**Background**

A university's agricultural engineering faculty wants a small four-wheeled robot that plants maize in a prepared plot. Its students will build it and run it for field trials. They place it at the start of a straight row, walk beside it, and turn it by hand at the end.

**Goals**

- Plant one row on its centre line at 200 to 300 mm spacing, set in its program and kept within 30 mm.
- Put each seed at least 35 mm deep in a tilled bed.
- Leave exactly one kernel at nine places in ten. Kernels are graded 10 to 12 x 8 x 4.5 mm.
- Plant at least 8 places a minute, carry 150 kernels, and work an hour on a charge.
- Give 10 N m of lasting torque at the driven wheels, for soft ground.
- Withstand 80 N of upward push from the soil. On firm ground it must not lift its own wheels, but stop and report the miss.

**Constraints**

- Size within 950 x 700 x 550 mm, and mass at most 15 kg, so that two students can carry it to the plot.
- Wheels at least 200 mm clear of the row, and at least 55 mm of ground clearance between plantings.
- 12 V supply, from batteries sold in any town. The controller must not reset when a motor stalls.
- One stop button cuts every drive until someone restarts the machine. It must take a 200 N blow.
- Dry weather, with dust and loose soil.
- One machine a year, and a cheap one. The makers are a student workshop used to light metalwork and printed parts. There is no money for moulds or dies. The students don't weld, though a technician can make a few small welds.

---

## What the soil allows

Without ballast I expect a mass of 13.5 kg, or 132 N, with the centre of gravity about 307 mm ahead of the rear axle. Planting is done 488 mm ahead of that axle, so the front wheels would lift at 132 x 307 / 488 = 83 N, hardly above the brief's soil load. A steel bar of 1.05 kg therefore lies across the rails, 682 mm ahead of the rear axle, and the wheels lift at 83 + 10.3 x 682 / 488 = 97 N. The planting force needs a limit below that. I set 70 N.

At 250 mm spacing and 8 places a minute there are 7.5 s for metering, driving, planting and withdrawing.

## Stop and pierce, or drive and plough

| Choice | Taken | Alternative | Why it loses |
|---|---|---|---|
| Planting | Stop, push a tube down | Furrow opener, 16 mm wide, 35 mm deep | At 0.28 MPa of soil pressure it drags with about 155 N; the driven wheels carry only 68 N |
| Tube's lift | Rack and 12 mm radius pinion | Crank for the same 112 mm stroke | 80 N x 56 mm is 4.5 N m, against 0.96 N m |
| Tube's tip | Beak that enters shut | Open end | The 13 mm bore fills with soil |
| Wheel drive | Gearmotor and chain to one axle | Same motor straight on the axle | 4 N m, against 10 |
| Frame | Riveted angle | Welded tube | The students don't weld |

The ladder frame is 800 x 454 mm. A plywood deck carries the equipment, and a riveted cage holds the seed meter above the tube. The 560 mm track leaves 258 mm from the row to each tyre's inner face.

## Ten newton metres at the wheels

A 12 V wiper-type gearmotor gives 4 N m at 65 rpm. Twelve teeth drive 32, so at 95% efficiency the axle gets 4 x 2.67 x 0.95 = 10.1 N m. The 203 mm tyres then run at 0.26 m/s. The motor's worm holds the wheels without a brake, so the students lift the rear end to turn the robot.

The chain pulls with 10 N m / 32.4 mm = 309 N, close to mid-span between bearings 426 mm apart. A plain 8 mm axle would see about 650 MPa. The drive axle is therefore 18 mm in the middle, where the key seat leaves about 73 MPa, and steps down through 12 mm to the 8 mm pillow blocks. The idle axle carries no chain and stays 8 mm throughout.

A channel under the deck takes the motor's pull to the rails. Slots in the motor's foot let it move 10 mm to set the chain, and its bolts are slackened from below with motor and chain in place.

A bare chain could draw in a finger, so two printed covers enclose it and both sprockets: a box on the deck and a trough below, whose floor is 4 mm under the chain. The box has a slot in which the motor's shaft moves when the chain is set.

## One kernel from the heap

The hopper holds about 78 cm³. At 0.72 g/cm³ that is 56 g, or some 180 kernels. It opens on a 34 mm drum with one ramped cell, 11.5 x 9.8 x 5.7 mm, for a kernel lying flat. A servo rocks the drum twice to fill the cell, then turns it to the outlet. The chamber stands 9 mm clear of the drum, so an 8 mm wide kernel isn't pinched. Two strip brushes close the gap to the hopper and yield to a proud kernel.

The servo gives 0.06 N m lasting, which is 3.5 N at the drum's rim, and 0.18 N m stalled. The kernel falls through the outlet, which ends 7.5 mm above the cup on the raised tube.

## A beak that opens in the ground

The tube is 15 mm square stainless. One blade is welded to its V-shaped end and the other to a lever. In about the last 15 mm of the stroke a roller on the guide tips the lever 9 degrees, which opens the mouth about 11 mm. A wave washer holds it open on the way out, and the same roller shuts it near the top.

The lift is rated for 110 N at the rack, within its motor's 1.6 N m, and for 85 mm/s. Piercing is limited to 70 N. Opening against soil of that strength takes an estimated 146 N, and 167 N at the brief's soil load, so the controller allows 200 N for up to one second. The pinion sits overhung, 13 mm from the motor's face, and bends the 8 mm shaft with roughly 60 MPa. C45 yields at some 340 MPa, but the side load that the gearbox's bearings may carry isn't known: its maker must confirm 200 N there, or the shaft needs an outer bearing. The worm holds the tube up without current.

## How the main pieces are made for a single machine

Nothing here repays a mould or a die, so the shapes suit sawing, printing and flat cutting.

| Pieces | Material | Process and what it asks |
|---|---|---|
| Rails, posts, cage, cleats | 6063-T6 angle | Sawn and drilled; square ends |
| Motor bearer | 6063-T6 channel | Sawn and drilled |
| Ballast bar | S235 flat, 25 x 12 mm | Sawn and drilled |
| Deck | Plywood | Routed; 3.5 mm corners; strap slots drilled and filed |
| Motor bracket | 5052 sheet | Laser, one bend |
| Drive axle, sprockets | C45 | Turned and milled; sprockets broached |
| Stub axles | Stainless 303 | Turned, milled, tapped |
| Wheel hubs | PA12 | Powder printed; no supports under the web |
| Tube, blades, lever | Stainless 304 | Sawn or laser cut; two small joints for the technician |
| Rack | 6061-T6 | Milled, toothed |
| Pinion | Stainless 303 | Turned, hobbed |
| Guide, meter, cup, boxes, trays, chain covers, terminal caps and collars | PETG | Filament printed; one flat face down |
| Meter cover | Acrylic | Laser |

Tyres, pillow blocks, chain, motors, servo, batteries and their straps, bridge module and switches are bought.

## Two batteries and a stop loop

One 12 V, 5 Ah motorcycle battery feeds the drives and another the logic, so a stalled motor can't pull the controller's supply down. The stop button opens a relay that cuts all three drives, and they stay cut until start is pressed.

All motors stand on the frame, so no cable crosses a moving joint. The drive bridge's plug has a 2 mm pitch, so it can't be swapped with the other six-way lead.

A hook-and-loop pad alone could let a battery go on rough ground, so a webbing strap also runs round each battery and through the deck. Printed caps keep a dropped spanner off the logic battery's terminals. On the drive battery, collars stand 1.5 mm higher than the clips' bare metal.

## Building it, and getting the tube out

Rivet the ladder, bolt in the deck and bearer, then rivet the posts. Hang the axles, fix the ballast bar and the chain's lower cover, fit motor, chain and upper cover, then the wheels. Guide, tube and lift follow, then boards and batteries, with their straps, caps and collars. The cage top and meter close it.

For service, raise the machine, remove the cup's one screw, the cup, the roller and the pinion, and draw the tube out downward.

## Verdicts

| Target | Verdict |
|---|---|
| 950 x 700 x 550 mm | Met: 839 x 616 x 479 |
| 15 kg | To be weighed: I estimate 13.5 kg and 1.05 kg of ballast, about 14.6 kg; the sprung front axle, tube wiper and boards' cover named below come on top, and have 15 - 14.6 = 0.4 kg to spare |
| Row to wheel, 200 mm | Met: 258 |
| Clearance, 55 mm | Met: 60 under the chain's cover, 69 under the raised beak |
| 10 N m | Not shown: 10.1, with almost no margin, and the 95% is assumed; the torque must be measured at the axle, whose sprocket needs more teeth if it falls short |
| Spacing within 30 mm | To be tested: one sensor count is 638 / 24 = 27 mm, and wheel slip adds to it, with only 30 - 27 = 3 mm left; the magnet ring needs more poles and a place on the undriven front axle |
| 35 mm deep | 43 mm of reach, but the beak starts to open at 43 - 15 = 28 mm, where a kernel may drop early; to be tested in soil, and the lever's ramp must act later if seeds lie above 35 mm |
| One kernel, nine in ten | Probably missed: I estimate eight in ten; to be tested. Drums with other cells must be printed and tried until nine in ten hold; more rocking can use the 7.5 - 5 = 2.5 s to spare |
| 8 places a minute | Met: 1.2 s of metering, 300 / 260 = 1.2 s of driving and 2 x 112 / 85 = 2.6 s of lift, about 5 s each against 7.5 |
| 150 kernels | Met: about 180 |
| One hour | Met on estimate: the drives average about 1.9 A from 5 Ah |
| 80 N from the soil | Met while piercing, as a load to hold: 0.96 N m at a motor rated for 1.6; the lift itself stops pushing at 70 N. Met while the beak opens: 146 x 80 / 70 = 167 N, against a limit of 200 N, a fifth above the estimate, or 200 N x 12 mm = 2.4 N m for that second; whether motor and driver stay cool enough at every plant is to be tested |
| No lifted wheels, miss reported | Missed while the beak opens: piercing stops at 70 N and the encoder shows the shortfall, but the 200 N allowed for opening could lift the wheels if the bed turns hard at depth, as 97 N is enough. The front axle must hang on springs that let it sag and trip a switch, which stops the lift before the wheels rise. Its springs, guides and switch have to be worked out, and its setting has to be tested: 80 N mustn't trip the switch, for which the ballast leaves 97 - 80 = 17 N |
| 12 V, no reset | Met: separate batteries |
| Stop, 200 N | Cutting every drive: met. The blow: 29 MPa in the box's 4 mm lid, where PETG bears about 45, and 18 MPa in the deck, where plywood bears some 30, by calculation; the bought button is to be tested |
| Dry, dusty field | Not yet met: the lift has no seals and the boards lie open; a wiper for the tube and a cover for the boards have to be designed |
| Cheap | Not costed: the bought parts have to be priced, and so has any powder printing, laser cutting, broaching or hobbing ordered outside |
| No moulds, few welds | Met: no mould or die, and two small welded joints |

Some weak spots remain. The model below has no sprung front axle, finer magnet ring, tube wiper or cover for the boards, and its drum isn't proved by trials. I hold its release for all of these, and for the gearbox maker's answer on the side load. At 10 N m the wheels could push with 99 N, more than they can grip in loose soil. Firm ground isn't planted, only reported. Another kernel grade needs another drum.

design.py (build123d, millimetres) builds the pieces and their assembly, and ends with product, the parts list, where each made piece names the folder of its shop programs. Its other words: bodies: what moves as one, the first standing still; joins: how the copies of a body hold; joints: a tree, each at 0 in the pose drawn; holds_by: the pair that keeps a setting, or hand, or load; flexible: thin and springy; stops: copies that meet at the end of a range; couples: gears, screws, belts and cables; followers: pushed along until they touch; rolls: how it runs on the floor; cables: drawn only; order: each copy with the way it comes from, and how far; show: about six seconds of the product at work; along: threaded on before the wire is fixed; pushed: stays until it is moved on; digs: goes into the ground; in_place: wound, tied or threaded where it sits; yearly: how many are made in a year; spec: the ratings, loads, sizes and flows of such a product; drives: what moves each axis; tools: tool points with their payload. Part 1 of 3:

FILE: design.py
"""Maize seed-dropping robot: a riveted angle frame on four wheels, a chain drive, a seed meter and a rack-driven seed tube with a beak."""

import math

from build123d import *


# Wheels and axles
TYRE_D, TYRE_W, TREAD_PITCHES = 203, 44, 36  # 8 x 1.75 inch tyre
TREAD_ROW, TREAD_BLOCK, SHOULDER_R, RIM_RING_W, WALL_DISH = 9.5, 13, 86, 3, 1.5
RIM_D, RIM_W, RIM_WALL = 126, 40, 3
BEAD_D, BEAD_GRIP = 116, 2  # bead seat of the 8 x 1.75 tyre
HUB_BOSS_D, HUB_BOSS_OUT, HUB_SPOKES, HUB_RIBS, SPOKE_ANGLE = 26, 12, 3, 12, 45
TRACK, DRIVE_X, IDLE_X = 560, -324, 312
AXLE_Z = TYRE_D / 2
AXLE_L, JOURNAL_D, SHAFT_PLAY = 500, 8, 0.02
DRIVE_AXLE_D, COLLAR_SEAT_D = 18, 12  # between the bearings, for the chain's pull, and stepped down toward them
JOURNAL_FLAT, JOURNAL_FLAT_L, AXLE_FLAT, AXLE_FLAT_L = 3.3, 19, 5, 10  # flats under the set screws
STUB_D, STUB_L, STUB_BORE_L, STUB_SCREWS = 20, 31, 22, (7, 16)
STUB_SEAT_D, STUB_SEAT_AF, STUB_SEAT_L = 14, 11, 30  # two flats drive the hub
STUB_THREAD, STUB_THREAD_L, STUB_RELIEF_D, STUB_RELIEF_L = 10, 18, 7.7, 3
STUB_Y = TRACK / 2 - RIM_W / 2 - STUB_L
BLOCK_HEIGHT, BLOCK_BOLTS, BLOCK_FOOT, BLOCK_W = 15, 42, 5, 13  # KP08 pillow block
INSERT_D, INSERT_IN, INSERT_OUT, INSERT_SCREW, RACE_D, RACE_W = 12, 11.5, 4, 9, 17, 4
SET_SCREW, SET_SCREW_L, SMALL_SET_SCREW = 5, 6, 3
CHAMFER, REAM_STOCK, DRILL_PAST = 0.5, 0.2, 1

# Frame: aluminium angle
LEG, TOP_LEG, BAR_LEG, WALL = 25, 20, 30, 2
RAIL_L, CROSS_L, POST_L, CAGE_L, BAR_L, CLEAT_L = 800, 450, 350, 250, 445, 18
RAIL_BREAK = 0.5  # on the edges of the rails' sawn ends that lie open to the hand; the end members cover the inner ones
CAGE_X, CROSS_X, BEARER_X = 31, 174, -240
BALLAST_X, BALLAST_W, BALLAST_T = 358, 25, 12  # a steel bar across the rails, so that 80 N at the tube doesn't lift the front wheels
BEARER_WALL = 3  # the motor bearer is a channel, for the chain's pull with the motor stalled
RAIL_Z = AXLE_Z + BLOCK_HEIGHT
FLANGE_Z = RAIL_Z + WALL
INNER_Y = CROSS_L / 2
FIX_Y = INNER_Y - 12  # line of the bolts and rivets in the rails' flanges
REAR_X, FRONT_X = CAGE_X - CAGE_L / 2 + WALL, CAGE_X + CAGE_L / 2 - WALL
POST_TOP = FLANGE_Z + POST_L
BAR_TOP = 388
RIVET_D, RIVET_HOLE, M3_HOLE, M4_HOLE, M5_HOLE, M6_HOLE, PILOT = 4, 4.1, 3.4, 4.5, 5.5, 6.6, 2.3
GAUGE = 13  # from an angle's heel to its line of rivets
CLEAT_Z = FLANGE_Z + GAUGE
LOW_RIVET_Z, TOP_RIVET_Z, BAR_RIVET_Z = RAIL_Z + 14, POST_TOP - 8, (364, 378)
CROSS_RIVETS, TOP_RIVET_IN, TIE_HOLE_Y = (9, 19), 11, 209
SPARE_RAIL_X, SPARE_TOP_Y, SPARE_CROSS_Y, SPARE_HOLE = (-345, 322, 362), (-220, 110), 16, 2.5
SHOULDER_Y = FIX_Y - INSERT_IN

# Deck
DECK_T, DECK_REAR, DECK_FRONT, DECK_HALF, DECK_CORNER = 9, -295, CROSS_X - 1, INNER_Y - 1, 3.5
DECK_Z = FLANGE_Z + DECK_T
DECK_BOLTS_X = (BEARER_X, -120, 15)
SLOT_END, SLOT_W, NOTCH_X, NOTCH_W = -232, 14, 126, 70

# Chain drive: 25H chain
CHAIN_PITCH, CHAIN_LINKS, CHAIN_BUSH, CHAIN_INSIDE, CHAIN_PLATE, CHAIN_Y = 6.35, 64, 3.3, 3.2, 0.8, -14
AXLE_TEETH, MOTOR_TEETH, TOOTH_W, TOOTH_SEAT = 32, 12, 2.8, 1.75
AXLE_KEY = dict(width=6, length=18, in_shaft=3.5, in_hub=2.8)  # DIN 6885 A parallel keys
MOTOR_KEY = dict(width=3, length=14, in_shaft=1.8, in_hub=1.4)
AXLE_SPROCKET = dict(teeth=AXLE_TEETH, tip_d=68, bore=DRIVE_AXLE_D, hub_d=30, hub_l=18, screw_z=10, key=AXLE_KEY)
MOTOR_SHAFT_D = 10
MOTOR_SPROCKET = dict(teeth=MOTOR_TEETH, tip_d=27.5, bore=MOTOR_SHAFT_D, hub_d=21, hub_l=15, screw_z=9.5, key=MOTOR_KEY, neck_d=17)
NECK_W = 3  # the small sprocket's hub is necked for the chain's plates
MOTOR_X, MOTOR_Y, MOTOR_Z = BEARER_X, 24, 203  # on the motor's mounting face
MOTOR_BOLT_R, MOTOR_BOLT_ANGLES = 25.4, (30, 150, 270)  # wiper motor flange: three M6 on a 50.8 circle
CAN_D, CAN_OUT, CAN_DOWN, CAN_FROM, CAN_TO = 62, 33, 29, 47, 135
BRACKET_T, BRACKET_R, BRACKET_HOLE, BRACKET_H = 4, 5, 25, MOTOR_Z - DECK_Z
BRACKET_EDGE = [(61, -46), (24, 27), (-27, 27), (-39, -1)]
FOOT_L, FOOT_BOLTS_X, FOOT_BOLTS_Y, FOOT_SLOT = 76, (0, 42), (24, 62), 10  # slotted foot
NUT_STRIP_L, NUT_STRIP_W, NUT_STRIP_T, FOOT_THREAD = 52, 12, 5, 5  # so that the foot is slackened from below the deck, with motor and chain in place
PACKING_L = 64
COLLAR_D, COLLAR_L, COLLAR_Y, RING_BORE, RING_L = 24, 10, 158, 18, 6
SPIGOT_D = RING_BORE - 0.06  # room for the glue
SENSOR_Y, SENSOR_D, SENSOR_L, SENSOR_GAP = COLLAR_Y + COLLAR_L + RING_L / 2, 8, 17, 1.5
ARM_T, ARM_W, ARM_DROP, ARM_BOLTS = 7, 14, 10, (41, 54)
# The chain's covers: a box on the deck and a trough under it, closed but for the two shafts
COVER_WALL, COVER_GAP, COVER_X, LOWER_COVER_FRONT, COVER_Y, COVER_Z, AXLE_SLOT = 2, 0.5, (-365, -211), -254, (-36, 15), (60, 224), 10.5

# Seed tube
TUBE_X, TUBE_W, TUBE_WALL, TUBE_TOP, TIP_Z = 164, 15, 1, 279, 29
LIFT_UP, LIFT_DOWN, OVERRUN = 40, 72, 1  # the working stroke, and how far beyond it the two stops lie
CUP_W, CUP_H, CUP_RIM, CUP_NECK, CUP_SOCKET, CUP_WALL = 32, 23, 10, 19, 5, 2
MODULE, PINION_TEETH, BACKLASH = 1, 24, 0.15
RACK_L, RACK_W, RACK_H, RACK_LANDS = 180, 10, 14, (8, 14)
RACK_X, RACK_Y, RACK_Z = TUBE_X - TUBE_W / 2, (RACK_W - TUBE_W) / 2, TUBE_TOP - CUP_SOCKET - RACK_L
RACK_DOWELS, DOWEL_L, PIN_D, PIN_HOLE = (45, RACK_L - 7), 8, 3, 3.1  # they locate the bonded rack, flush with the tube's bore
MAGNET_D, MAGNET_H, MAGNET_Z, MAGNET_IN = 6, 3, 125, 4.5  # the home sensor sees it with the tube raised
TUBE_NEAR, RACK_FAR = -TUBE_W / 2, RACK_Y + RACK_W / 2

# Beak: a blade welded to the tube's V end, and a second on a lever. It goes into the soil shut, with the kernel inside. Near the bottom a roller
# on the guide tips it open; a wave washer keeps it so until, near the top, the same roller shuts it
BEAK_ANGLE, BEAK_T, BEAK_GAP, TUBE_SHORT = 16, 1.5, 0.05, 1.5
BLADE_L, BLADE_W, BLADE_LAP, BLADE_BEVEL, BLADE_LAND = 29, 16, 2.5, 30, 0.2
APEX_Z = TIP_Z + BLADE_LAP * math.cos(math.radians(BEAK_ANGLE))
BEAK_OPEN, BEAK_STOP, RAMP_ANGLE, RAMP_L = 9, 11, 50, 19
PIVOT_IN, PIVOT_Z, PIVOT_D, PIVOT_HOLE, PIVOT_THREAD = 6, 106, 5, 5.1, 4
PIVOT_L, PIVOT_THREAD_L, PIVOT_HEAD_D, PIVOT_HEAD_H = 5, 7, 9, 4
THRUST_T, WAVE_T, WAVE_GAP = 1, 0.5, 0.7
PIVOT_X, LEVER_Y, PIVOT_SEAT = RACK_X - PIVOT_IN, TUBE_NEAR - THRUST_T, PIVOT_L - THRUST_T - BEAK_T - WAVE_GAP
STOP_PIN_L, STOP_PIN_UP, STOP_PIN_PLAY = 10, 11, 0.4
ROLLER_X, ROLLER_Z, ROLLER_D, ROLLER_BORE, ROLLER_W = 135, 102, 13, 4, 5  # 624 bearing
ROLLER_Y = LEVER_Y - (BEAK_T + ROLLER_W) / 2

# Lift
PINION_R = MODULE * PINION_TEETH / 2
PINION_X, PINION_Z = RACK_X - RACK_H + MODULE - PINION_R, 153
PINION_HUB_D, PINION_HUB_END, PINION_SCREW, PINION_SCREW_D, PINION_SCREW_L = 16, 12.5, 8.7, 4, 5
GUIDE_W, GUIDE_REAR, GUIDE_BOTTOM, GUIDE_TOP, GUIDE_PLAY = 66, 146, 82, 178, 0.3
GUIDE_SCREW_Y, GUIDE_SCREW_Z, PLATE_SCREW_Z, SPARE_HOLE_Z = 22, (127, 137), 154, 105
LEG_GAP, HEAD_CHANNEL_Y, EAR_T, EAR_R = 22, -15.5, 13.5, 7  # the legs stand clear of the soiled end of the tube
WALL_Y, LIFT_MOTOR_Y, WALL_REAR, GEARBOX_ROOM = RACK_FAR + 0.5, 10.5, 84, 152.5  # the guide's wall carries the motor
HOME_X, HOME_Y, HOME_Z = RACK_X - MAGNET_IN, -12, MAGNET_Z + LIFT_UP
TAB_END = GUIDE_TOP + LIFT_DOWN + OVERRUN  # the cup's tab lands on the guide and is the depth stop
CUP_SCREW_Z, CUP_THREAD = TAB_END + 4, 3
PLATE_HALF, PLATE_T, PLATE_BOTTOM, CHEEK_T, CHEEK_REAR, CHEEK_TOP = 39, 4, 144, 6, 100, 189
CHEEK_SCREW_X, CHEEK_SCREW_Z = 163, (149, 170)
# Wall and cheek are screwed to the deck, so that the cross member takes no twist
WALL_SCREWS, CHEEK_SCREWS = [(x, (WALL_Y + LIFT_MOTOR_Y) / 2) for x in (89, 116)], [(x, PLATE_HALF + CHEEK_T / 2) for x in (112, 160)]
LIFT_SHAFT_D, LIFT_SHAFT_FLAT, LIFT_SHAFT_L = 8, 3, 15
LIFT_BOLTS = [(x, z) for x in (9, -33) for z in (-14, 14)]  # 5840 gearmotor: four M4 on 28 x 42

# Seed meter, in its own plane: u across, v up from the rotor's axis, depth from the back
METER_X, METER_Z = FRONT_X + WALL, 394.5
METER_DEPTH, HOPPER_WALL, COVER_T = 18, 2.5, 2
RING_R, CHAMBER_R, ROTOR_R, DRUM_R, ROTOR_PLAY = 29, 26, 25.5, 17, 0.5
HOPPER_TOP, HOPPER_HALF, THROAT_V, THROAT_HALF = 84.5, 63, 20, 21
OUTLET_L, OUTLET_HALF, OUTLET_FROM, OUTLET_MOUTH, TONGUE_L, HOOK_T = 50, 10.5, 22, 16, 5, 1.5
CUTAWAY, FLANGE_T = (183, 325), 2
# The cell takes one flat-lying kernel of the grade 10 to 12 x 8 x 4.5, which slides in down a ramp; another grade takes another rotor
CELL_AT, CELL_L, CELL_W, CELL_DEPTH, CELL_RAMP, CELL_RAKE, CELL_ROUND = 160, 11.5, 9.8, 5.7, 50, 5, 2.5
FILL_ANGLE, ROCK_ANGLE, DROP_ANGLE = -110, -50, 70
HOPPER_BOLTS = [(u, TOP_RIVET_Z - METER_Z) for u in (-14, 14)]
BRUSH_T, BRUSH_BACK, BRISTLE_L, BRUSH_OUT, BRUSH_FROM, BRUSH_FAIRING = 2.5, 3, 9, 4.2, 18, 6  # a strip brush carries each hopper wall on to the drum
THROAT_SCREWS, BAR_SCREWS = [(u, 28.5) for u in (-13.5, 13.5)], [(u, -17) for u in (-7, 7)]
SPACER_T, SPACER_EDGE = 6, [(13, -23), (24, -6), (24, 6), (19, 19), (19, 34)]  # it carries the servo
SERVO_L, SERVO_W, SERVO_OFFSET, SERVO_HOLES, SERVO_PILOT = 23, 12.2, 5.5, 28, 1.9  # SG90 servo
SERVO_BACK, SERVO_TOP, SERVO_TOWER, SPLINE_D, SPLINE_TOP, HORN_BACK, HORN_TOP = 18.4, 4.3, 8.3, 4.8, 11.5, 9, 12.8
TOWER_R, IDLER_U, IDLER_R = 5.9, 6.2, 2.7
SERVO_SCREWS = [(SERVO_OFFSET + s * SERVO_HOLES / 2, 0) for s in (-1, 1)]
ROTOR_SCREW_SEAT = 15.2 - SPACER_T

# Electrics
BATTERY_L, BATTERY_W, BATTERY_H, POST_IN, POST_FLOOR = 113, 70, 85, 7, 73  # YTZ5S battery
BATTERIES = [(104, -161, 0), (91, 172, 180)]
TRAY_FLOOR, TRAY_H, TRAY_WALL, TRAY_PLAY, TRAY_BOLTS = 3, 14, 2, 1.5, 90  # room for a case 2 over its size
PAD_L, PAD_W = 70, 50  # a hook-and-loop pad under each battery, and a webbing strap round it and the deck
STRAP_W, STRAP_T, STRAP_Y, STRAP_SLOT = 15, 1.2, -12.5, 4  # beside the tray's nuts
STRAP_X = BATTERY_L / 2 + TRAY_PLAY + TRAY_WALL + 0.3
TERMINAL_W, CAP_WALL, CAP_LIFT = 11, 1.6, 0.5
CLIP_H, CLIP_BACK, CONNECTOR_L, SLEEVE_L, FUSE_L, FUSE_LEAD = 25, 5, 44, 24, 46, 6
BOARD_L, BOARD_W, BOARD_T, BOARD_R, BOARD_HOLE, BOARD_LIFT = 84, 60, 1.6, 2, 3.2, 5
BOARD_HOLES = [(x, y) for x in (-37, 37) for y in (-25, 25)]
POWER_AT, CONTROL_AT = (-5, 92), (94, 102)  # the two boards' centres on the deck
TERMINAL_PITCH, SOCKET_PITCH = 5.08, 2.5  # Phoenix MKDS terminals, JST XH sockets
FINE_PITCH = 2  # JST PH socket for the drive bridge's lead, so that it can't change places with the six-way lead beside it
POWER_PLUGS = {  # pin 1, the row's angle, pitch
    "J1": (24, 23, 180, TERMINAL_PITCH), "J2": (14, -23, 0, TERMINAL_PITCH), "J3": (-5, 25, 0, SOCKET_PITCH),
    "J4": (-14, -25, 0, SOCKET_PITCH), "J5": (-26, 25, 0, SOCKET_PITCH), "J6": (-37, -6.5, 90, SOCKET_PITCH)}
CONTROL_PLUGS = {
    "J1": (-28, -25, 0, SOCKET_PITCH), "J2": (-28, 25, 0, SOCKET_PITCH), "J3": (-37, -14, 90, FINE_PITCH),
    "J4": (-37, 5, 90, SOCKET_PITCH), "J5": (0, -25, 0, SOCKET_PITCH), "J6": (-16, 25, 0, SOCKET_PITCH), "J7": (20, -25, 180, SOCKET_PITCH)}
BRIDGE_AT, BRIDGE_ANGLE, BRIDGE_W, BRIDGE_HOLES, BRIDGE_LIFT = (6, -14), 30, 50, 40, 25  # BTS7960 module
BOX_WALL, BOX_SCREW_IN = 2, 5
STOP_BOX, STOP_AT, STOP_HOLE, STOP_LID, STOP_Y, START_Y = (40, 70, 48), (-190, 161), 16.4, 4, -15, 18  # for two 16 mm panel buttons
SWITCH_BOX, SWITCH_AT, SWITCH_HOLE = (64, 54, 26), (87, -75), (19.4, 13.2)  # for a KCD1 rocker

X, Y, Z, NX, NY, NZ = (1, 0, 0), (0, 1, 0), (0, 0, 1), (-1, 0, 0), (0, -1, 0), (0, 0, -1)
BASE = (Align.CENTER, Align.CENTER, Align.MIN)
HANG = (Align.CENTER, Align.CENTER, Align.MAX)
CUT = Mode.SUBTRACT
SIDES = (-1, 1)


def seat(point, axis, across=None):
    """The place whose z points along axis, and whose x points across."""
    return Plane(origin=point, z_dir=axis, x_dir=across).location


def polar(radius, degrees):
    return radius * math.cos(math.radians(degrees)), radius * math.sin(math.radians(degrees))


def half_section(*points):
    """A section of (radius, z) points, to revolve about z."""
    with BuildSketch(Plane.XZ) as section:
        Polygon(*points, align=None)
    return section.sketch


def blind_bore(d, depth):
    """A reamed hole as it is drilled, from its tip on the axis to its chamfered mouth at z = 0."""
    r, pilot = d / 2, (d - REAM_STOCK) / 2
    tip = depth + DRILL_PAST + pilot / math.tan(math.radians(59))
    return [(0, tip), (pilot, depth + DRILL_PAST), (pilot, depth), (r, depth), (r, CHAMFER), (r + CHAMFER, 0)]


def slab(xs, ys, zs, mode=Mode.ADD):
    """A box between two limits on each axis."""
    with Locations((xs[0], ys[0], zs[0])):
        Box(xs[1] - xs[0], ys[1] - ys[0], zs[1] - zs[0], align=Align.MIN, mode=mode)


def hexagon(across_flats, z=0):
    with BuildSketch(Plane.XY.offset(z)) as outline:
        RegularPolygon(across_flats / 2, 6, major_radius=False)
    return outline.sketch


# ---- Frame. An angle lies along x with its heel on the axis; its flat leg runs along y and its upright leg along z.
# Each bar: leg, length, holes in the flat leg and holes in the upright leg, as (x, distance from the heel, diameter).

END_RIVET_X, CLEAT_RIVET_X, CLEAT_RIVET_Y = RAIL_L / 2 - GAUGE, RAIL_L / 2 - WALL - GAUGE, INNER_Y - GAUGE
POST_RIVETS_X = (REAR_X + GAUGE, FRONT_X - GAUGE)
BLOCK_BOLTS_X = [x + s * BLOCK_BOLTS / 2 for x in (DRIVE_X, IDLE_X) for s in SIDES]
RAIL_GAUGE, POST_MID = INNER_Y + WALL - FIX_Y, FLANGE_Z + POST_L / 2
TOP_RIVET_Y = INNER_Y + WALL - TOP_RIVET_IN


def rivet_holes(xs, gauges):
    return [(x, gauge, RIVET_HOLE) for x in xs for gauge in gauges]


def post_holes(*heights):
    return rivet_holes([z - POST_MID for z in heights], [GAUGE])


SIDE_RAIL = (LEG, RAIL_L,
             rivet_holes([-END_RIVET_X, END_RIVET_X, *(CROSS_X + x for x in CROSS_RIVETS)], [RAIL_GAUGE])
             + [(x, RAIL_GAUGE, M4_HOLE) for x in (*BLOCK_BOLTS_X, *DECK_BOLTS_X, BALLAST_X)],
             rivet_holes([-CLEAT_RIVET_X, CLEAT_RIVET_X], [CLEAT_Z - RAIL_Z]) + rivet_holes(POST_RIVETS_X, [LOW_RIVET_Z - RAIL_Z])
             + [(x, LOW_RIVET_Z - RAIL_Z, SPARE_HOLE) for x in SPARE_RAIL_X])
END_MEMBER = (LEG, CROSS_L, rivet_holes([-FIX_Y, FIX_Y], [GAUGE]), rivet_holes([-CLEAT_RIVET_Y, CLEAT_RIVET_Y], [GAUGE]))
CLEAT = (LEG, CLEAT_L, rivet_holes([0], [GAUGE]), rivet_holes([0], [GAUGE]))
CROSS_MEMBER = (LEG, CROSS_L, rivet_holes([-FIX_Y, FIX_Y], CROSS_RIVETS),
                [(s * GUIDE_SCREW_Y, z - FLANGE_Z, M3_HOLE) for s in SIDES for z in GUIDE_SCREW_Z]
                + [(s * TIE_HOLE_Y, GAUGE, M3_HOLE) for s in SIDES] + [(-SPARE_CROSS_Y, GUIDE_SCREW_Z[0] - FLANGE_Z, SPARE_HOLE)])
REAR_POST = (LEG, POST_L, post_holes(LOW_RIVET_Z, TOP_RIVET_Z), post_holes(LOW_RIVET_Z, TOP_RIVET_Z))
FRONT_POST = (LEG, POST_L, post_holes(LOW_RIVET_Z, TOP_RIVET_Z), post_holes(*BAR_RIVET_Z, TOP_RIVET_Z))
SEEDER_BAR = (BAR_LEG, BAR_L, [], rivet_holes([-CLEAT_RIVET_Y, CLEAT_RIVET_Y], [BAR_TOP - z for z in BAR_RIVET_Z])
              + [(u, BAR_TOP - METER_Z - v, M3_HOLE) for u, v in BAR_SCREWS])
REAR_TOP = (TOP_LEG, CROSS_L, rivet_holes([-TOP_RIVET_Y, TOP_RIVET_Y], [TOP_RIVET_IN]),
            rivet_holes([-CLEAT_RIVET_Y, CLEAT_RIVET_Y], [POST_TOP + WALL - TOP_RIVET_Z]))
FRONT_TOP = (*REAR_TOP[:3], REAR_TOP[3] + [(u, POST_TOP + WALL - TOP_RIVET_Z, M3_HOLE) for u, _ in HOPPER_BOLTS]
             + [(-y, POST_TOP + WALL - TOP_RIVET_Z, SPARE_HOLE) for y in SPARE_TOP_Y])
SIDE_TOP = (TOP_LEG, CAGE_L, rivet_holes([s * (CAGE_L / 2 - TOP_RIVET_IN) for s in SIDES], [TOP_RIVET_IN]),
            rivet_holes([x - CAGE_X for x in POST_RIVETS_X], [POST_TOP + 2 * WALL - TOP_RIVET_Z]))


def angle_bar(leg, length, flat_holes, upright_holes, end_break=0):
    with BuildPart() as bar:
        with BuildSketch(Plane.YZ):
            Polygon((0, 0), (leg, 0), (leg, WALL), (WALL, WALL), (WALL, leg), (0, leg), align=None)
        extrude(amount=length / 2, both=True)
        if end_break:
            ends = bar.faces().filter_by(Axis.X).edges()
            chamfer([edge for edge in ends if not math.isclose(edge.length, leg - WALL)], end_break)
        for x, gauge, d in flat_holes:
            with Locations((x, gauge, WALL)):
                Hole(d / 2, 2 * WALL)
        for x, gauge, d in upright_holes:
            with Locations(seat((x, WALL, gauge), Y)):
                Hole(d / 2, 2 * WALL)
    return bar.part


def make_near_rail():
    return angle_bar(*SIDE_RAIL, RAIL_BREAK)


def make_far_rail():
    return mirror(make_near_rail(), Plane.YZ)


def make_end_member():
    return angle_bar(*END_MEMBER)


def make_corner_cleat():
    return angle_bar(*CLEAT)


def make_cross_member():
    return angle_bar(*CROSS_MEMBER)


BEARER_HOLES = [(s * FIX_Y, M4_HOLE) for s in SIDES] + [(-MOTOR_Y - y, M5_HOLE) for y in FOOT_BOLTS_Y]


def make_motor_bearer():
    """A channel along x, with the middle of its back on the axis."""
    with BuildPart() as bearer:
        with BuildSketch(Plane.YZ):
            Rectangle(LEG, LEG, align=(Align.CENTER, Align.MIN))
            with Locations((0, BEARER_WALL)):
                Rectangle(LEG - 2 * BEARER_WALL, LEG, align=(Align.CENTER, Align.MIN), mode=CUT)
        extrude(amount=CROSS_L / 2, both=True)
        for x, d in BEARER_HOLES:
            with Locations((x, 0, BEARER_WALL)):
                Hole(d / 2, 2 * BEARER_WALL)
    return bearer.part


BALLAST_BOLTS = [(BALLAST_X, s * FIX_Y) for s in SIDES]


def make_ballast_bar():
    with BuildPart() as bar:
        Box(BALLAST_W, 2 * DECK_HALF, BALLAST_T, align=BASE)
        with Locations(*[(0, y) for _, y in BALLAST_BOLTS]):
            Hole(M4_HOLE / 2)
    return bar.part


def make_rear_post():
    return angle_bar(*REAR_POST)


def make_far_front_post():
    return angle_bar(*FRONT_POST)


def make_near_front_post():
    return mirror(make_far_front_post(), Plane(origin=(0, 0, 0), z_dir=(0, 1, -1)))


def make_seeder_bar():
    return angle_bar(*SEEDER_BAR)


def make_rear_top_member():
    return angle_bar(*REAR_TOP)


def make_front_top_member():
    return angle_bar(*FRONT_TOP)


def make_side_top_member():
    return angle_bar(*SIDE_TOP)


# ---- Deck

def box_screws(size):
    return [(s * (size[0] / 2 - BOX_SCREW_IN), s * (size[1] / 2 - BOX_SCREW_IN)) for s in SIDES]


def moved(points, at, degrees=0):
    c, s = polar(1, degrees)
    return [(at[0] + c * x - s * y, at[1] + s * x + c * y) for x, y in points]


DECK_BOLTS = [(x, s * FIX_Y) for s in SIDES for x in DECK_BOLTS_X]
FOOT_BOLTS = [(MOTOR_X + x, MOTOR_Y + y) for x in FOOT_BOLTS_X for y in FOOT_BOLTS_Y]
BOARD_BOLTS = moved(BOARD_HOLES, POWER_AT) + moved(BOARD_HOLES, CONTROL_AT)
BRIDGE_BOLTS = moved([(a * BRIDGE_HOLES / 2, b * BRIDGE_HOLES / 2) for a in SIDES for b in SIDES], BRIDGE_AT, BRIDGE_ANGLE)
TRAY_SCREWS = [(x + s * TRAY_BOLTS / 2, y) for x, y, _ in BATTERIES for s in SIDES]
BOX_SCREWS = moved(box_screws(STOP_BOX), STOP_AT) + moved(box_screws(SWITCH_BOX), SWITCH_AT)
ARM_SCREWS = [(DRIVE_X + x, SENSOR_Y) for x in ARM_BOLTS]
UPPER_COVER_SCREWS, LOWER_COVER_SCREWS = [[(front - BOX_SCREW_IN, y) for y in (COVER_Y[0] + BOX_SCREW_IN, COVER_Y[1] - BOX_SCREW_IN)]
                                          for front in (COVER_X[1], LOWER_COVER_FRONT)]
STRAP_SLOTS = [p for x, y, turn in BATTERIES for p in moved([(s * (STRAP_X + STRAP_T / 2), STRAP_Y) for s in SIDES], (x, y), turn)]
DECK_HOLES = {M3_HOLE: BOARD_BOLTS + BRIDGE_BOLTS + TRAY_SCREWS + BOX_SCREWS + ARM_SCREWS + WALL_SCREWS + CHEEK_SCREWS + UPPER_COVER_SCREWS + LOWER_COVER_SCREWS, M4_HOLE: DECK_BOLTS, M5_HOLE: FOOT_BOLTS}
POST_CLEAR = 3
POST_NOTCH_Y = INNER_Y - LEG - POST_CLEAR


def deck_side(s):
    """One long edge from rear to front, round its two posts."""
    rear, front = REAR_X - POST_CLEAR, FRONT_X - LEG - POST_CLEAR
    back = REAR_X + LEG + POST_CLEAR
    return [(x, s * y) for x, y in [(DECK_REAR, DECK_HALF), (rear, DECK_HALF), (rear, POST_NOTCH_Y), (back, POST_NOTCH_Y), (back, DECK_HALF),
                                    (front, DECK_HALF), (front, POST_NOTCH_Y), (DECK_FRONT, POST_NOTCH_Y), (DECK_FRONT, NOTCH_W / 2), (NOTCH_X, NOTCH_W / 2)]]


CHAIN_SLOT = [(DECK_REAR, CHAIN_Y + SLOT_W / 2), (SLOT_END, CHAIN_Y + SLOT_W / 2), (SLOT_END, CHAIN_Y - SLOT_W / 2), (DECK_REAR, CHAIN_Y - SLOT_W / 2)]
DECK_OUTLINE = deck_side(-1) + deck_side(1)[::-1] + CHAIN_SLOT


def make_deck():
    with BuildPart() as deck:
        with BuildSketch() as outline:
            Polygon(*DECK_OUTLINE, align=None)
            fillet(outline.vertices(), DECK_CORNER)  # the router's radius
            with Locations(*STRAP_SLOTS):
                Rectangle(STRAP_SLOT, STRAP_W + 1, mode=CUT)
            for d, places in DECK_HOLES.items():
                with Locations(*places):
                    Circle(d / 2, mode=CUT)
        extrude(amount=DECK_T)
    return deck.part


# ---- Wheels and axles

def make_tyre():
    r, w, bead, rim, inner = TYRE_D / 2, TYRE_W / 2, (BEAD_D - BEAD_GRIP) / 2, RIM_D / 2 + 0.2, RIM_W / 2 - RIM_WALL
    with BuildPart() as skin:
        with BuildSketch(Plane.XZ):
            with BuildLine():
                Polyline((r - 3.5, w - 4), (r - 7, w - 1.2), (SHOULDER_R, w - 0.2), (SHOULDER_R, 0.2 - w), (r - 7, 1.2 - w), (r - 3.5, 4 - w))
                ThreePointArc((r - 3.5, 4 - w), (r, 0), (r - 3.5, w - 4))
            make_face()
        revolve(axis=Axis.Z)
    half, pitch = TREAD_BLOCK / 2, 360 / TREAD_PITCHES
    with BuildPart() as tread:
        for row in range(-2, 3):
            z, out = row * TREAD_ROW, math.copysign(1, row)
            corners = [(-half, z), (0, z - out * half), (half, z)]
            corners += [(half, out * (w + 1)), (-half, out * (w + 1))] if abs(row) == 2 else [(0, z + out * half)]
            with BuildSketch(*[Plane.YZ.rotated((0, 0, (k + row % 2 / 2) * pitch)).offset(SHOULDER_R + 1 if abs(row) == 2 else r - 6) for k in range(TREAD_PITCHES)]):
                Polygon(*corners, align=None)
        extrude(amount=r - SHOULDER_R)
        add(skin.part, mode=Mode.INTERSECT)
    with BuildPart() as tyre:
        with BuildSketch(Plane.XZ):
            with BuildLine():
                Polyline((rim, 3 - w), (rim, -inner), (bead, -inner), (bead, inner), (rim, inner), (rim, w - 3))
                for s in SIDES:  # a raised ring round the rim, and a dished wall up to the shoulder
                    ring, dish = rim + RIM_RING_W, s * (w - 3 - WALL_DISH)
                    Polyline((rim, s * (w - 3)), (ring, s * (w - 3)), (ring + 1, dish))
                    ThreePointArc((ring + 1, dish), (SHOULDER_R - 9, dish), (SHOULDER_R - 1, s * (w - 1.2)))
                    Polyline((SHOULDER_R - 1, s * (w - 1.2)), (r - 9, s * (w - 2.2)), (r - 6, s * (w - 4.5)))
                ThreePointArc((r - 6, 4.5 - w), (r - 2.5, 0), (r - 6, w - 4.5))
            make_face()
        revolve(axis=Axis.Z)
        add(tread.part)
    return tyre.part


def make_wheel_hub():
    """The outer side is +z."""
    half, rim, bead, boss, web = RIM_W / 2, RIM_D / 2, BEAD_D / 2, HUB_BOSS_D / 2, RIM_WALL / 2
    well = bead - RIM_WALL
    with BuildPart() as hub:
        revolve(half_section((0, -half), (boss - 2, -half), (boss, -web), (well - 1, -web), (well, 2 - half), (well + 2, -half), (rim - 1, -half), (rim, 1 - half),
                             (rim, RIM_WALL - half), (bead, RIM_WALL - half), (bead, half - RIM_WALL), (rim, half - RIM_WALL), (rim, half - 1), (rim - 1, half),
                             (well + 3, half), (well, half - 3), (well - 3, web), (boss + 2, web), (boss, HUB_BOSS_OUT), (0, HUB_BOSS_OUT)), Axis.Z)
        for k in range(HUB_SPOKES):
            with BuildSketch(Plane.YZ.rotated((0, 0, SPOKE_ANGLE + k * 360 / HUB_SPOKES)).offset(boss - 3)):
                Polygon((-4.5, 0), (4.5, 0), (2.5, HUB_BOSS_OUT - 2), (-2.5, HUB_BOSS_OUT - 2), align=None)
            extrude(amount=well - boss + 4)
        with BuildSketch():
            with PolarLocations((boss + well) / 2 - 1, HUB_RIBS):
                Rectangle(well - boss + 4, 1.6)
        extrude(amount=6 - half)
        with BuildSketch():
            Circle(STUB_SEAT_D / 2 + 0.15)
            Rectangle(STUB_SEAT_AF + 0.3, HUB_BOSS_D, mode=Mode.INTERSECT)
        extrude(amount=half, both=True, mode=CUT)
        with Locations((0, 0, -half)):
            Cone(STUB_SEAT_D / 2 + 0.8, STUB_SEAT_AF / 2 - 0.2, 2.5, align=BASE, mode=CUT)
    return hub.part


def make_stub_axle():
    """Socket end at z = 0."""
    r, neck, thread = STUB_D / 2, STUB_SEAT_D / 2, STUB_THREAD / 2
    step, end = STUB_L + STUB_SEAT_L, STUB_L + STUB_SEAT_L + STUB_THREAD_L
    with BuildPart() as stub:
        revolve(half_section(*blind_bore(JOURNAL_D, STUB_BORE_L), (r - 0.5, 0), (r, 0.5), (r, STUB_L - 0.5), (r - 0.5, STUB_L),
                             (neck, STUB_L), (neck, step - 1), (neck - 1, step), (STUB_RELIEF_D / 2, step), (STUB_RELIEF_D / 2, step + STUB_RELIEF_L),
                             (thread, step + STUB_RELIEF_L), (thread, end - 1), (thread - 1, end), (0, end)), Axis.Z)
        with Locations(*[(s * (STUB_SEAT_AF / 2 + 2), 0, STUB_L) for s in SIDES]):
            Box(4, STUB_SEAT_D, STUB_SEAT_L, align=BASE, mode=CUT)
        with Locations(*[seat((0, 0, z), X) for z in STUB_SCREWS]):
            Cylinder(SET_SCREW / 2, STUB_D, align=BASE, mode=CUT)
    return stub.part


JOURNAL_FLATS = [(s * (AXLE_L - JOURNAL_FLAT_L) / 2, JOURNAL_FLAT_L, JOURNAL_FLAT) for s in SIDES]
COLLAR_FLAT = (COLLAR_Y + COLLAR_L / 2 + CHAMFER, AXLE_FLAT_L - 2 * CHAMFER, AXLE_FLAT)
AXLE_STEPS = [(DRIVE_AXLE_D, COLLAR_Y), (COLLAR_SEAT_D, SHOULDER_Y)]  # each diameter, and how far from the middle it ends
AXLE_KEY_Y = CHAIN_Y - (AXLE_SPROCKET["hub_l"] - TOOTH_W / 2) / 2


def key_seat(shaft_d, z, width, length, in_shaft, in_hub):
    """The floor of a key's seat, on the +x side of a shaft along z."""
    with BuildSketch(Plane(origin=(shaft_d / 2 - in_shaft, 0, z), z_dir=X, x_dir=Z)) as floor:
        SlotOverall(length, width)
    return floor.sketch


def parallel_key(width, length, in_shaft, in_hub):
    with BuildPart() as key:
        with BuildSketch():
            SlotOverall(length - 0.1, width - 0.02)
        extrude(amount=width)
    return key.part


def axle(steps, flats, keyed=None):
    """Along z, with its flats (middle, length, height over the axis) and its key's seat toward +x."""
    side, start = [], None
    for d, end in [*steps, (JOURNAL_D, AXLE_L / 2)]:
        r = (d - SHAFT_PLAY) / 2
        side += [(r, start)] * bool(start) + [(r, end - CHAMFER), (r - CHAMFER, end)]
        start = end
    side.append((0, start))
    with BuildPart() as shaft:
        revolve(half_section(*[(a, -z) for a, z in side[::-1]], *side), Axis.Z)
        for z, length, height in flats:
            with Locations((height + 2, 0, z)):
                Box(4, DRIVE_AXLE_D, length, mode=CUT)
        if keyed:
            extrude(keyed, DRIVE_AXLE_D / 2, mode=CUT)
    return shaft.part


def make_drive_axle():
    return axle(AXLE_STEPS, [*JOURNAL_FLATS, COLLAR_FLAT], key_seat(DRIVE_AXLE_D, AXLE_KEY_Y, **AXLE_KEY))


def make_idle_axle():
    return axle([], JOURNAL_FLATS)


def make_pillow_block():
    """KP08, on its shaft's axis z, with its feet toward +y."""
    with BuildPart() as block:
        with BuildSketch():
            Circle(13.5)
            Polygon((-13.5, 0), (13.5, 0), (15, BLOCK_HEIGHT), (-15, BLOCK_HEIGHT), align=None)
            with Locations((0, BLOCK_HEIGHT - BLOCK_FOOT / 2)):
                Rectangle(55, BLOCK_FOOT)
            Circle(INSERT_D / 2 + 0.03, mode=CUT)
        extrude(amount=BLOCK_W / 2, both=True)
        with Locations(*[(0, 0, s * BLOCK_W / 2) for s in SIDES]):
            Cylinder(10, 5, mode=CUT)
        Cylinder(RACE_D / 2 + 0.03, RACE_W + 0.06, mode=CUT)
        with Locations(*[seat((s * BLOCK_BOLTS / 2, BLOCK_HEIGHT, 0), Y) for s in SIDES]):
            Hole(2.4, BLOCK_FOOT + 1)
    return block.part


INSERT_SCREW_WAYS = [(*polar(1, a), 0) for a in (210, 330)]


def make_bearing_insert():
    """The KP08's inner ring; its collar points to +z."""
    r, bore = INSERT_D / 2, JOURNAL_D / 2
    with BuildPart() as ring:
        revolve(half_section((bore, -INSERT_OUT), (r, -INSERT_OUT), (r, -RACE_W / 2), (RACE_D / 2, -RACE_W / 2), (RACE_D / 2, RACE_W / 2), (r, RACE_W / 2),
                             (r, INSERT_IN), (bore, INSERT_IN)), Axis.Z)
        with Locations(*[seat((0, 0, INSERT_SCREW), way) for way in INSERT_SCREW_WAYS]):
            Cylinder(SMALL_SET_SCREW / 2, INSERT_D, align=BASE, mode=CUT)
    return ring.part


# ---- Chain drive

def pitch_radius(teeth):
    return CHAIN_PITCH / 2 / math.sin(math.pi / teeth)


def sprocket(teeth, tip_d, bore, hub_d, hub_l, screw_z, key, neck_d=None):
    """ISO 606 tooth gaps for 25H chain: a seat for the bush, and flanks struck from the neighbouring seats."""
    half, tip, hub, r = TOOTH_W / 2, tip_d / 2, hub_d / 2, bore / 2
    neck = [(neck_d / 2, half), (neck_d / 2, half + NECK_W), (hub, half + NECK_W)] if neck_d else [(hub, half)]
    with BuildSketch() as gap:
        with Locations((pitch_radius(teeth), 0)):
            Circle(CHAIN_PITCH / 2)
        with Locations(*[polar(pitch_radius(teeth), s * 360 / teeth) for s in SIDES]):
            Circle(CHAIN_PITCH - TOOTH_SEAT, mode=CUT)
        Polygon((0, 0), *[polar(pitch_radius(teeth), k * 360 / teeth) for k in (-1, 0, 1)], align=None, mode=CUT)
        with Locations((pitch_radius(teeth), 0)):
            Circle(TOOTH_SEAT + 0.005)
    with BuildPart() as wheel:
        revolve(half_section((r, 0.5 - half), (r + 0.5, -half), (tip - 0.5, -half), (tip, 0.5 - half), (tip, half - 0.5), (tip - 0.5, half), *neck,
                             (hub, hub_l - 0.5), (hub - 0.5, hub_l), (r + 0.5, hub_l), (r, hub_l - 0.5)), Axis.Z)
        with BuildSketch():
            with PolarLocations(0, teeth):
                add(gap.sketch)
        extrude(amount=half + 0.5, both=True, mode=CUT)
        slab((0, r + key["in_hub"]), (-key["width"] / 2, key["width"] / 2), (-half, hub_l), CUT)
        with Locations(seat((0, 0, screw_z), Y)):
            Cylinder(SET_SCREW / 2, hub_d, align=BASE, mode=CUT)
    return wheel.part


def make_axle_sprocket():
    return sprocket(**AXLE_SPROCKET)


def make_motor_sprocket():
    return sprocket(**MOTOR_SPROCKET)


def chain_pins():
    """The pins in the chain's plane, from the axle's centre; and the angle of one that sits in the motor sprocket."""
    big, small = pitch_radius(AXLE_TEETH), pitch_radius(MOTOR_TEETH)
    motor = Vector(MOTOR_X - DRIVE_X, MOTOR_Z - AXLE_Z)
    line, wrap = math.degrees(math.atan2(motor.Y, motor.X)), math.degrees(math.acos((big - small) / motor.length))
    on_big, on_small = (180 - wrap) * AXLE_TEETH / 180, wrap * MOTOR_TEETH / 180
    free = (CHAIN_LINKS - on_big - on_small) / 2
    low = Vector(polar(big, line - wrap)), motor + Vector(polar(small, line - wrap))
    high = motor + Vector(polar(small, line + wrap)), Vector(polar(big, line + wrap))
    pins, seated = [], []
    for k in range(CHAIN_LINKS):
        s = (k + (180 - line - wrap) * AXLE_TEETH / 360) % CHAIN_LINKS
        if s < on_big:
            pins.append(Vector(polar(big, line + wrap + s * 360 / AXLE_TEETH)))
        elif (s := s - on_big) < free:
            pins.append(low[0] + (low[1] - low[0]) * (s / free))
        elif (s := s - free) < on_small:
            seated.append(line - wrap + s * 360 / MOTOR_TEETH)
            pins.append(motor + Vector(polar(small, seated[-1])))
        else:
            pins.append(high[0] + (high[1] - high[0]) * ((s - on_small) / free))
    return pins, min(seated, key=lambda a: abs(a - 90))


CHAIN_PINS, MOTOR_ANGLE = chain_pins()


def make_chain():
    links = list(zip(CHAIN_PINS, CHAIN_PINS[1:] + CHAIN_PINS[:1]))
    with BuildPart() as chain:
        with BuildSketch():
            with Locations(*CHAIN_PINS):
                Circle(1.15)
        extrude(amount=CHAIN_INSIDE / 2 + 2 * CHAIN_PLATE + 0.6, both=True)
        with BuildSketch():
            with Locations(*CHAIN_PINS):
                Circle(CHAIN_BUSH / 2)
        extrude(amount=CHAIN_INSIDE / 2, both=True)
        for layer, height in enumerate((5.8, 5)):
            with BuildSketch() as plates:
                for a, b in links[layer::2]:
                    SlotCenterPoint((a + b) / 2, b, height)
            sides = [Pos(0, 0, s * (CHAIN_INSIDE / 2 + (layer + 0.5) * CHAIN_PLATE)) * face for s in SIDES for face in plates.faces()]
            extrude(sides, CHAIN_PLATE / 2, both=True)
    return chain.part


MOTOR_BOLTS = [polar(MOTOR_BOLT_R, a) for a in MOTOR_BOLT_ANGLES]


def make_motor_bracket():
    """In the motor's frame: origin on the mounting face, y up, z along the shaft."""
    left, right, knee = BRACKET_EDGE[-1][0], BRACKET_EDGE[0][0], BRACKET_T + BRACKET_R - BRACKET_H
    with BuildPart() as bracket:
        with BuildSketch():
            Polygon((left, knee), (right, knee), *BRACKET_EDGE, align=None)
            Circle(BRACKET_HOLE / 2, mode=CUT)
            with Locations(*MOTOR_BOLTS):
                Circle(M6_HOLE / 2, mode=CUT)
        extrude(amount=BRACKET_T)
        with BuildSketch(Plane.YZ.offset(left)):
            with Locations((knee, -BRACKET_R)):
                Circle(BRACKET_R + BRACKET_T)
                Circle(BRACKET_R, mode=CUT)
                Rectangle(BRACKET_H, BRACKET_H, align=(Align.MAX, Align.MIN), mode=Mode.INTERSECT)
            with Locations((-BRACKET_H, -FOOT_L)):
                Rectangle(BRACKET_T, FOOT_L - BRACKET_R, align=Align.MIN)
        extrude(amount=right - left)
        with BuildSketch(Plane.XZ.offset(BRACKET_H)):
            with Locations(*[(x, -y) for x in FOOT_BOLTS_X for y in FOOT_BOLTS_Y]):
                SlotCenterToCenter(FOOT_SLOT, M5_HOLE)
        extrude(amount=-BRACKET_T, mode=CUT)
    return bracket.part


PACKING_HOLES = [s * (FOOT_BOLTS_Y[1] - FOOT_BOLTS_Y[0]) / 2 for s in SIDES]


def make_packing_strip():
    with BuildPart() as strip:
        Box(PACKING_L, LEG, WALL)
        with Locations(*[(x, 0) for x in PACKING_HOLES]):
            Hole(M5_HOLE / 2)
    return strip.part


def make_nut_strip():
    with BuildPart() as strip:
        Box(NUT_STRIP_L, NUT_STRIP_W, NUT_STRIP_T)
        with Locations(*[(x, 0) for x in PACKING_HOLES]):
            Hole(FOOT_THREAD / 2)
    return strip.part


def make_upper_chain_cover():
    """In the robot's own frame. Its slot lets the motor slide, and its two tongues close the lower cover's slots above the axle."""
    (rear, front), (near, far), top = COVER_X, COVER_Y, COVER_Z[1]
    low, tongue, slide = AXLE_Z + AXLE_SLOT, AXLE_SLOT - COVER_GAP, (MOTOR_SHAFT_D + FOOT_SLOT) / 2 + 1
    with BuildPart() as cover:
        slab(COVER_X, COVER_Y, (DECK_Z, top))
        slab((DRIVE_X - tongue, DRIVE_X + tongue), COVER_Y, (low, DECK_Z + COVER_WALL))
        slab((rear + COVER_WALL, front - COVER_WALL), (near + COVER_WALL, far - COVER_WALL), (low, top - COVER_WALL), CUT)
        for x, y in UPPER_COVER_SCREWS:
            slab((x - 4, x + 4), (y - 4, y + 4), (DECK_Z, top - 1))
        slab((MOTOR_X - slide, MOTOR_X + slide), (far - COVER_WALL, far), (DECK_Z, MOTOR_Z + slide), CUT)
        with Locations(*[(x, y, DECK_Z) for x, y in UPPER_COVER_SCREWS]):
            Cylinder(PILOT / 2, DECK_PILOT_L, align=BASE, mode=CUT)
    return cover.part


def make_lower_chain_cover():
    """In the robot's own frame. It comes up round the axle, and behind the deck it reaches the upper cover."""
    rear, front, (near, far), floor, top = COVER_X[0], LOWER_COVER_FRONT, COVER_Y, COVER_Z[0], DECK_Z - COVER_GAP
    with BuildPart() as cover:
        slab((rear, front), COVER_Y, (floor, top))
        slab((rear + COVER_WALL, front - COVER_WALL), (near + COVER_WALL, far - COVER_WALL), (floor + COVER_WALL, top), CUT)
        for x, y in LOWER_COVER_SCREWS:
            slab((x - 4, x + 4), (y - 4, y + 4), (floor + 1, FLANGE_Z))
        slab((DECK_REAR - COVER_GAP, front), COVER_Y, (FLANGE_Z, top), CUT)
        slab((DRIVE_X - AXLE_SLOT, DRIVE_X + AXLE_SLOT), COVER_Y, (AXLE_Z - AXLE_SLOT, top), CUT)
        with Locations(*[(x, y, FLANGE_Z) for x, y in LOWER_COVER_SCREWS]):
            Cylinder(PILOT / 2, DECK_PILOT_L, align=HANG, mode=CUT)
    return cover.part


CAN_AXIS = Plane(origin=(0, -CAN_DOWN, -CAN_OUT), z_dir=X)
CASE_R, CASE_FRONT, CASE_BACK, MOTOR_THREAD_L = 39, 15, 42, 12


def make_drive_motor():
    """The wiper motor's gear case."""
    with BuildPart() as case:
        revolve(half_section((0, 0), (13, 0), (15, -6), (CASE_R - 6, 3 - CASE_FRONT), (CASE_R, -CASE_FRONT - 3), (CASE_R, -CASE_BACK), (0, -CASE_BACK)), Axis.Z)
        with BuildSketch():
            with Locations(*MOTOR_BOLTS):
                Circle(6.5)
        extrude(amount=-CASE_FRONT - 3)
        with BuildSketch(Plane.XY.offset(-5)):
            with PolarLocations(23, 6, start_angle=30):
                Rectangle(24, 2)
        extrude(amount=-CASE_FRONT)
        with BuildSketch(Plane.XY.offset(-CASE_BACK)):
            with Locations(*[polar(CASE_R + 2, a) for a in (35, 140, 200)]):
                Circle(5)
        extrude(amount=14)
        with Locations(CAN_AXIS.offset(-38)):
            Cylinder(12, CAN_FROM + 38, align=BASE)
        with Locations(CAN_AXIS.offset(CAN_FROM)):
            Cylinder(CAN_D / 2, 4, align=HANG)
        with Locations(CAN_AXIS.offset(CAN_FROM - 4)):
            Cone(14, 24, 12, align=HANG)
        with Locations(*MOTOR_BOLTS):
            Cylinder(3, MOTOR_THREAD_L, align=HANG, mode=CUT)
        Cylinder(MOTOR_SHAFT_D / 2 + 0.02, 30, align=HANG, mode=CUT)
    return case.part


def make_drive_motor_can():
    r = CAN_D / 2
    with BuildPart() as can:
        with Locations(CAN_AXIS.offset(CAN_FROM)):
            Cylinder(r, CAN_TO - CAN_FROM + 6, align=BASE)
        fillet(can.edges().sort_by(Axis.X)[-1], 9)
        for radius, length in ((15, 14), (7, 19)):
            with Locations(CAN_AXIS.offset(CAN_TO)):
                Cylinder(radius, length, align=BASE)
            fillet(can.edges().sort_by(Axis.X)[-1], 3)
        with BuildSketch(CAN_AXIS.offset(CAN_TO)):  # the heads of the two through bolts
            with PolarLocations(r - 9, 2, start_angle=50):
                RegularPolygon(3.5, 6, major_radius=False)
        extrude(amount=9)
    return can.part


MOTOR_SOCKET = (14, 30, -CASE_BACK - 6)


def make_drive_motor_cover():
    """The gear case's lid, with the socket for the two leads."""
    with BuildPart() as cover:
        with BuildSketch(Plane.XY.offset(-CASE_BACK)):
            Circle(CASE_R)
            Rectangle(2 * CASE_R, 2 * CASE_R, align=(Align.CENTER, Align.MAX), mode=CUT)
            with Locations((0, 2 - CAN_DOWN / 2)):
                Rectangle(2 * CASE_R - 18, CAN_DOWN, align=(Align.CENTER, Align.MIN))
        extrude(amount=-7)
        with Locations(MOTOR_SOCKET):
            Box(16, 16, 12)
    return cover.part


def make_drive_motor_boot():
    with BuildPart() as boot:
        revolve(half_section((MOTOR_SHAFT_D / 2 + 0.02, 0), (12, 0), (12, 5), (9, 8), (MOTOR_SHAFT_D / 2 + 0.02, 8)), Axis.Z)
    return boot.part


MOTOR_KEY_Z = MOTOR_Y - CHAIN_Y - (MOTOR_SPROCKET["hub_l"] - TOOTH_W / 2) / 2


def make_drive_motor_shaft():
    end, r = MOTOR_Y - CHAIN_Y + 2, (MOTOR_SHAFT_D - SHAFT_PLAY) / 2
    keyed = key_seat(MOTOR_SHAFT_D, MOTOR_KEY_Z, **MOTOR_KEY)
    with BuildPart() as shaft:
        revolve(half_section((0, -29.9), (r, -29.9), (r, end - 0.6), (r - 0.6, end), (0, end)), Axis.Z)
        extrude(keyed, r, mode=CUT)
    return shaft.part


def make_encoder_collar():
    r, bore, spigot, end = COLLAR_D / 2, COLLAR_SEAT_D / 2, SPIGOT_D / 2, COLLAR_L + RING_L
    with BuildPart() as collar:
        revolve(half_section((bore, 0.5), (bore + 0.5, 0), (r - 0.5, 0), (r, 0.5), (r, COLLAR_L), (spigot, COLLAR_L), (spigot, end - 0.5), (spigot - 0.5, end),
                             (bore + 0.5, end), (bore, end - 0.5)), Axis.Z)
        with Locations(seat((0, 0, COLLAR_L / 2), X)):
            Cylinder(SET_SCREW / 2, COLLAR_D, align=BASE, mode=CUT)
    return collar.part


def sleeve(outer_d, bore, length):
    with BuildPart() as tube:
        Cylinder(outer_d / 2, length, align=BASE)
        Hole(bore / 2)
    return tube.part


def make_magnet_ring():
    return sleeve(COLLAR_D, RING_BORE, RING_L)


def make_sensor_arm():
    """Origin on the sensor's axis, level with the deck."""
    with BuildPart() as arm:
        with BuildSketch():
            SlotCenterPoint((ARM_BOLTS[-1] / 2, 0), (0, 0), ARM_W)
            with Locations(*[(x, 0) for x in ARM_BOLTS]):
                Circle(M3_HOLE / 2, mode=CUT)
        extrude(amount=ARM_T)
        Cylinder(ARM_W / 2, ARM_DROP, align=HANG)
        with Locations((0, 0, ARM_T)):
            CounterSinkHole(SENSOR_D / 2 + 0.2, SENSOR_D / 2 + 0.7, counter_sink_angle=90)
    return arm.part


def make_hall_sensor():
    with BuildPart() as sensor:
        Cylinder(SENSOR_D / 2, SENSOR_L, align=BASE)
        chamfer(sensor.edges().filter_by(GeomType.CIRCLE), 0.5)
    return sensor.part


# ---- Seed tube and its lift

DECK_PILOT_L = 12
LIFT_MOTOR_SCREWS = [(PINION_X + x, PINION_Z + z) for x, z in LIFT_BOLTS]


def teardrop(y, x, z, r):
    """A hole along y, with a point below so that it prints without support."""
    with BuildSketch(Plane.XZ.offset(-y)) as outline:
        with Locations((x, z)):
            Circle(r)
            RegularPolygon(r / math.sqrt(2), 4, align=(Align.CENTER, Align.MAX))
    return outline.sketch

def make_guide_block():
    """In the robot's own frame. The tube runs in it from the cross member up; below that it is two legs."""
    half, way, legs = GUIDE_W / 2, TUBE_W + 2 * GUIDE_PLAY, LEG_GAP / 2
    height, ear_face = (GUIDE_BOTTOM, GUIDE_TOP), HEAD_CHANNEL_Y - EAR_T
    sensor_seat, hub_room = teardrop(HOME_Y, HOME_X, HOME_Z, SENSOR_D / 2 + 0.15), teardrop(WALL_Y, PINION_X, PINION_Z, PINION_HUB_D / 2 + 1)
    with BuildPart() as block:
        slab((GUIDE_REAR, CROSS_X), (-half, LIFT_MOTOR_Y), height)
        slab((GEARBOX_ROOM, CROSS_X), (LIFT_MOTOR_Y, half), height)
        slab((WALL_REAR, GUIDE_REAR), (WALL_Y, LIFT_MOTOR_Y), (DECK_Z, GUIDE_TOP))
        with BuildSketch(Plane.XZ.offset(-HEAD_CHANNEL_Y)):  # the roller's ear
            rear = ROLLER_X - EAR_R
            Polygon((GUIDE_REAR, GUIDE_BOTTOM), (GUIDE_REAR, ROLLER_Z + EAR_R + GUIDE_REAR - rear), (rear, ROLLER_Z + EAR_R), (rear, ROLLER_Z - EAR_R), align=None)
        extrude(amount=EAR_T, dir=NY)
        with Locations(seat((ROLLER_X, HEAD_CHANNEL_Y, ROLLER_Z), Y)):
            Cone(EAR_R, EAR_R - (ROLLER_Y - HEAD_CHANNEL_Y), ROLLER_Y - HEAD_CHANNEL_Y, align=BASE)
        with Locations(seat((ROLLER_X, ear_face, ROLLER_Z), Y)):
            Cylinder(ROLLER_BORE / 2 + 0.1, ROLLER_Y - ear_face, align=BASE, mode=CUT)
        with Locations((TUBE_X, 0, GUIDE_TOP)):
            Box(way, way, GUIDE_TOP, align=HANG, mode=CUT)
        with BuildSketch(Plane.XY.offset(RAIL_Z)):
            with Locations((TUBE_X, 0)):
                Rectangle(way + 1.6, way + 1.6)
        extrude(amount=0.8, taper=45, mode=CUT)
        slab((GUIDE_REAR, TUBE_X), (-legs, WALL_Y), height, CUT)  # for rack and lever
        slab((GUIDE_REAR, CROSS_X), (-legs, legs), (GUIDE_BOTTOM, RAIL_Z), CUT)
        slab((GUIDE_REAR, RACK_X), (HEAD_CHANNEL_Y, -legs), (GUIDE_BOTTOM, PIVOT_Z + PIVOT_HEAD_D / 2 + LIFT_UP + OVERRUN), CUT)  # its end is the top stop
        with Locations(*[seat((CROSS_X, s * GUIDE_SCREW_Y, z), X) for s in SIDES for z in (*GUIDE_SCREW_Z, PLATE_SCREW_Z)], seat((CROSS_X, GUIDE_SCREW_Y, SPARE_HOLE_Z), X)):
            Hole(PILOT / 2, 13)
        with Locations(*[seat((CHEEK_SCREW_X, half, z), Y) for z in CHEEK_SCREW_Z]):
            Hole(PILOT / 2, 9)
        with Locations(*[(x, y, DECK_Z) for x, y in WALL_SCREWS]):
            Cylinder(PILOT / 2, DECK_PILOT_L, align=BASE, mode=CUT)
        extrude(sensor_seat, half + HOME_Y, dir=NY, mode=CUT)
        with Locations(seat((HOME_X, HOME_Y, HOME_Z), NY)):
            Hole(SENSOR_D / 2 - 1, -legs - HOME_Y)
        with Locations(*[seat((x, WALL_Y, z), NY) for x, z in LIFT_MOTOR_SCREWS]):
            CounterSinkHole(M4_HOLE / 2, 4.48, LIFT_MOTOR_Y - WALL_Y, counter_sink_angle=90)
        extrude(hub_room, LIFT_MOTOR_Y - WALL_Y, dir=Y, mode=CUT)
        with Locations((PINION_X, RACK_Y + PINION_SCREW, PINION_Z)):  # a way in for the key of the pinion's set screw
            Cylinder(PINION_SCREW_D / 2 + 0.3, GUIDE_TOP, align=BASE, mode=CUT)
    return block.part
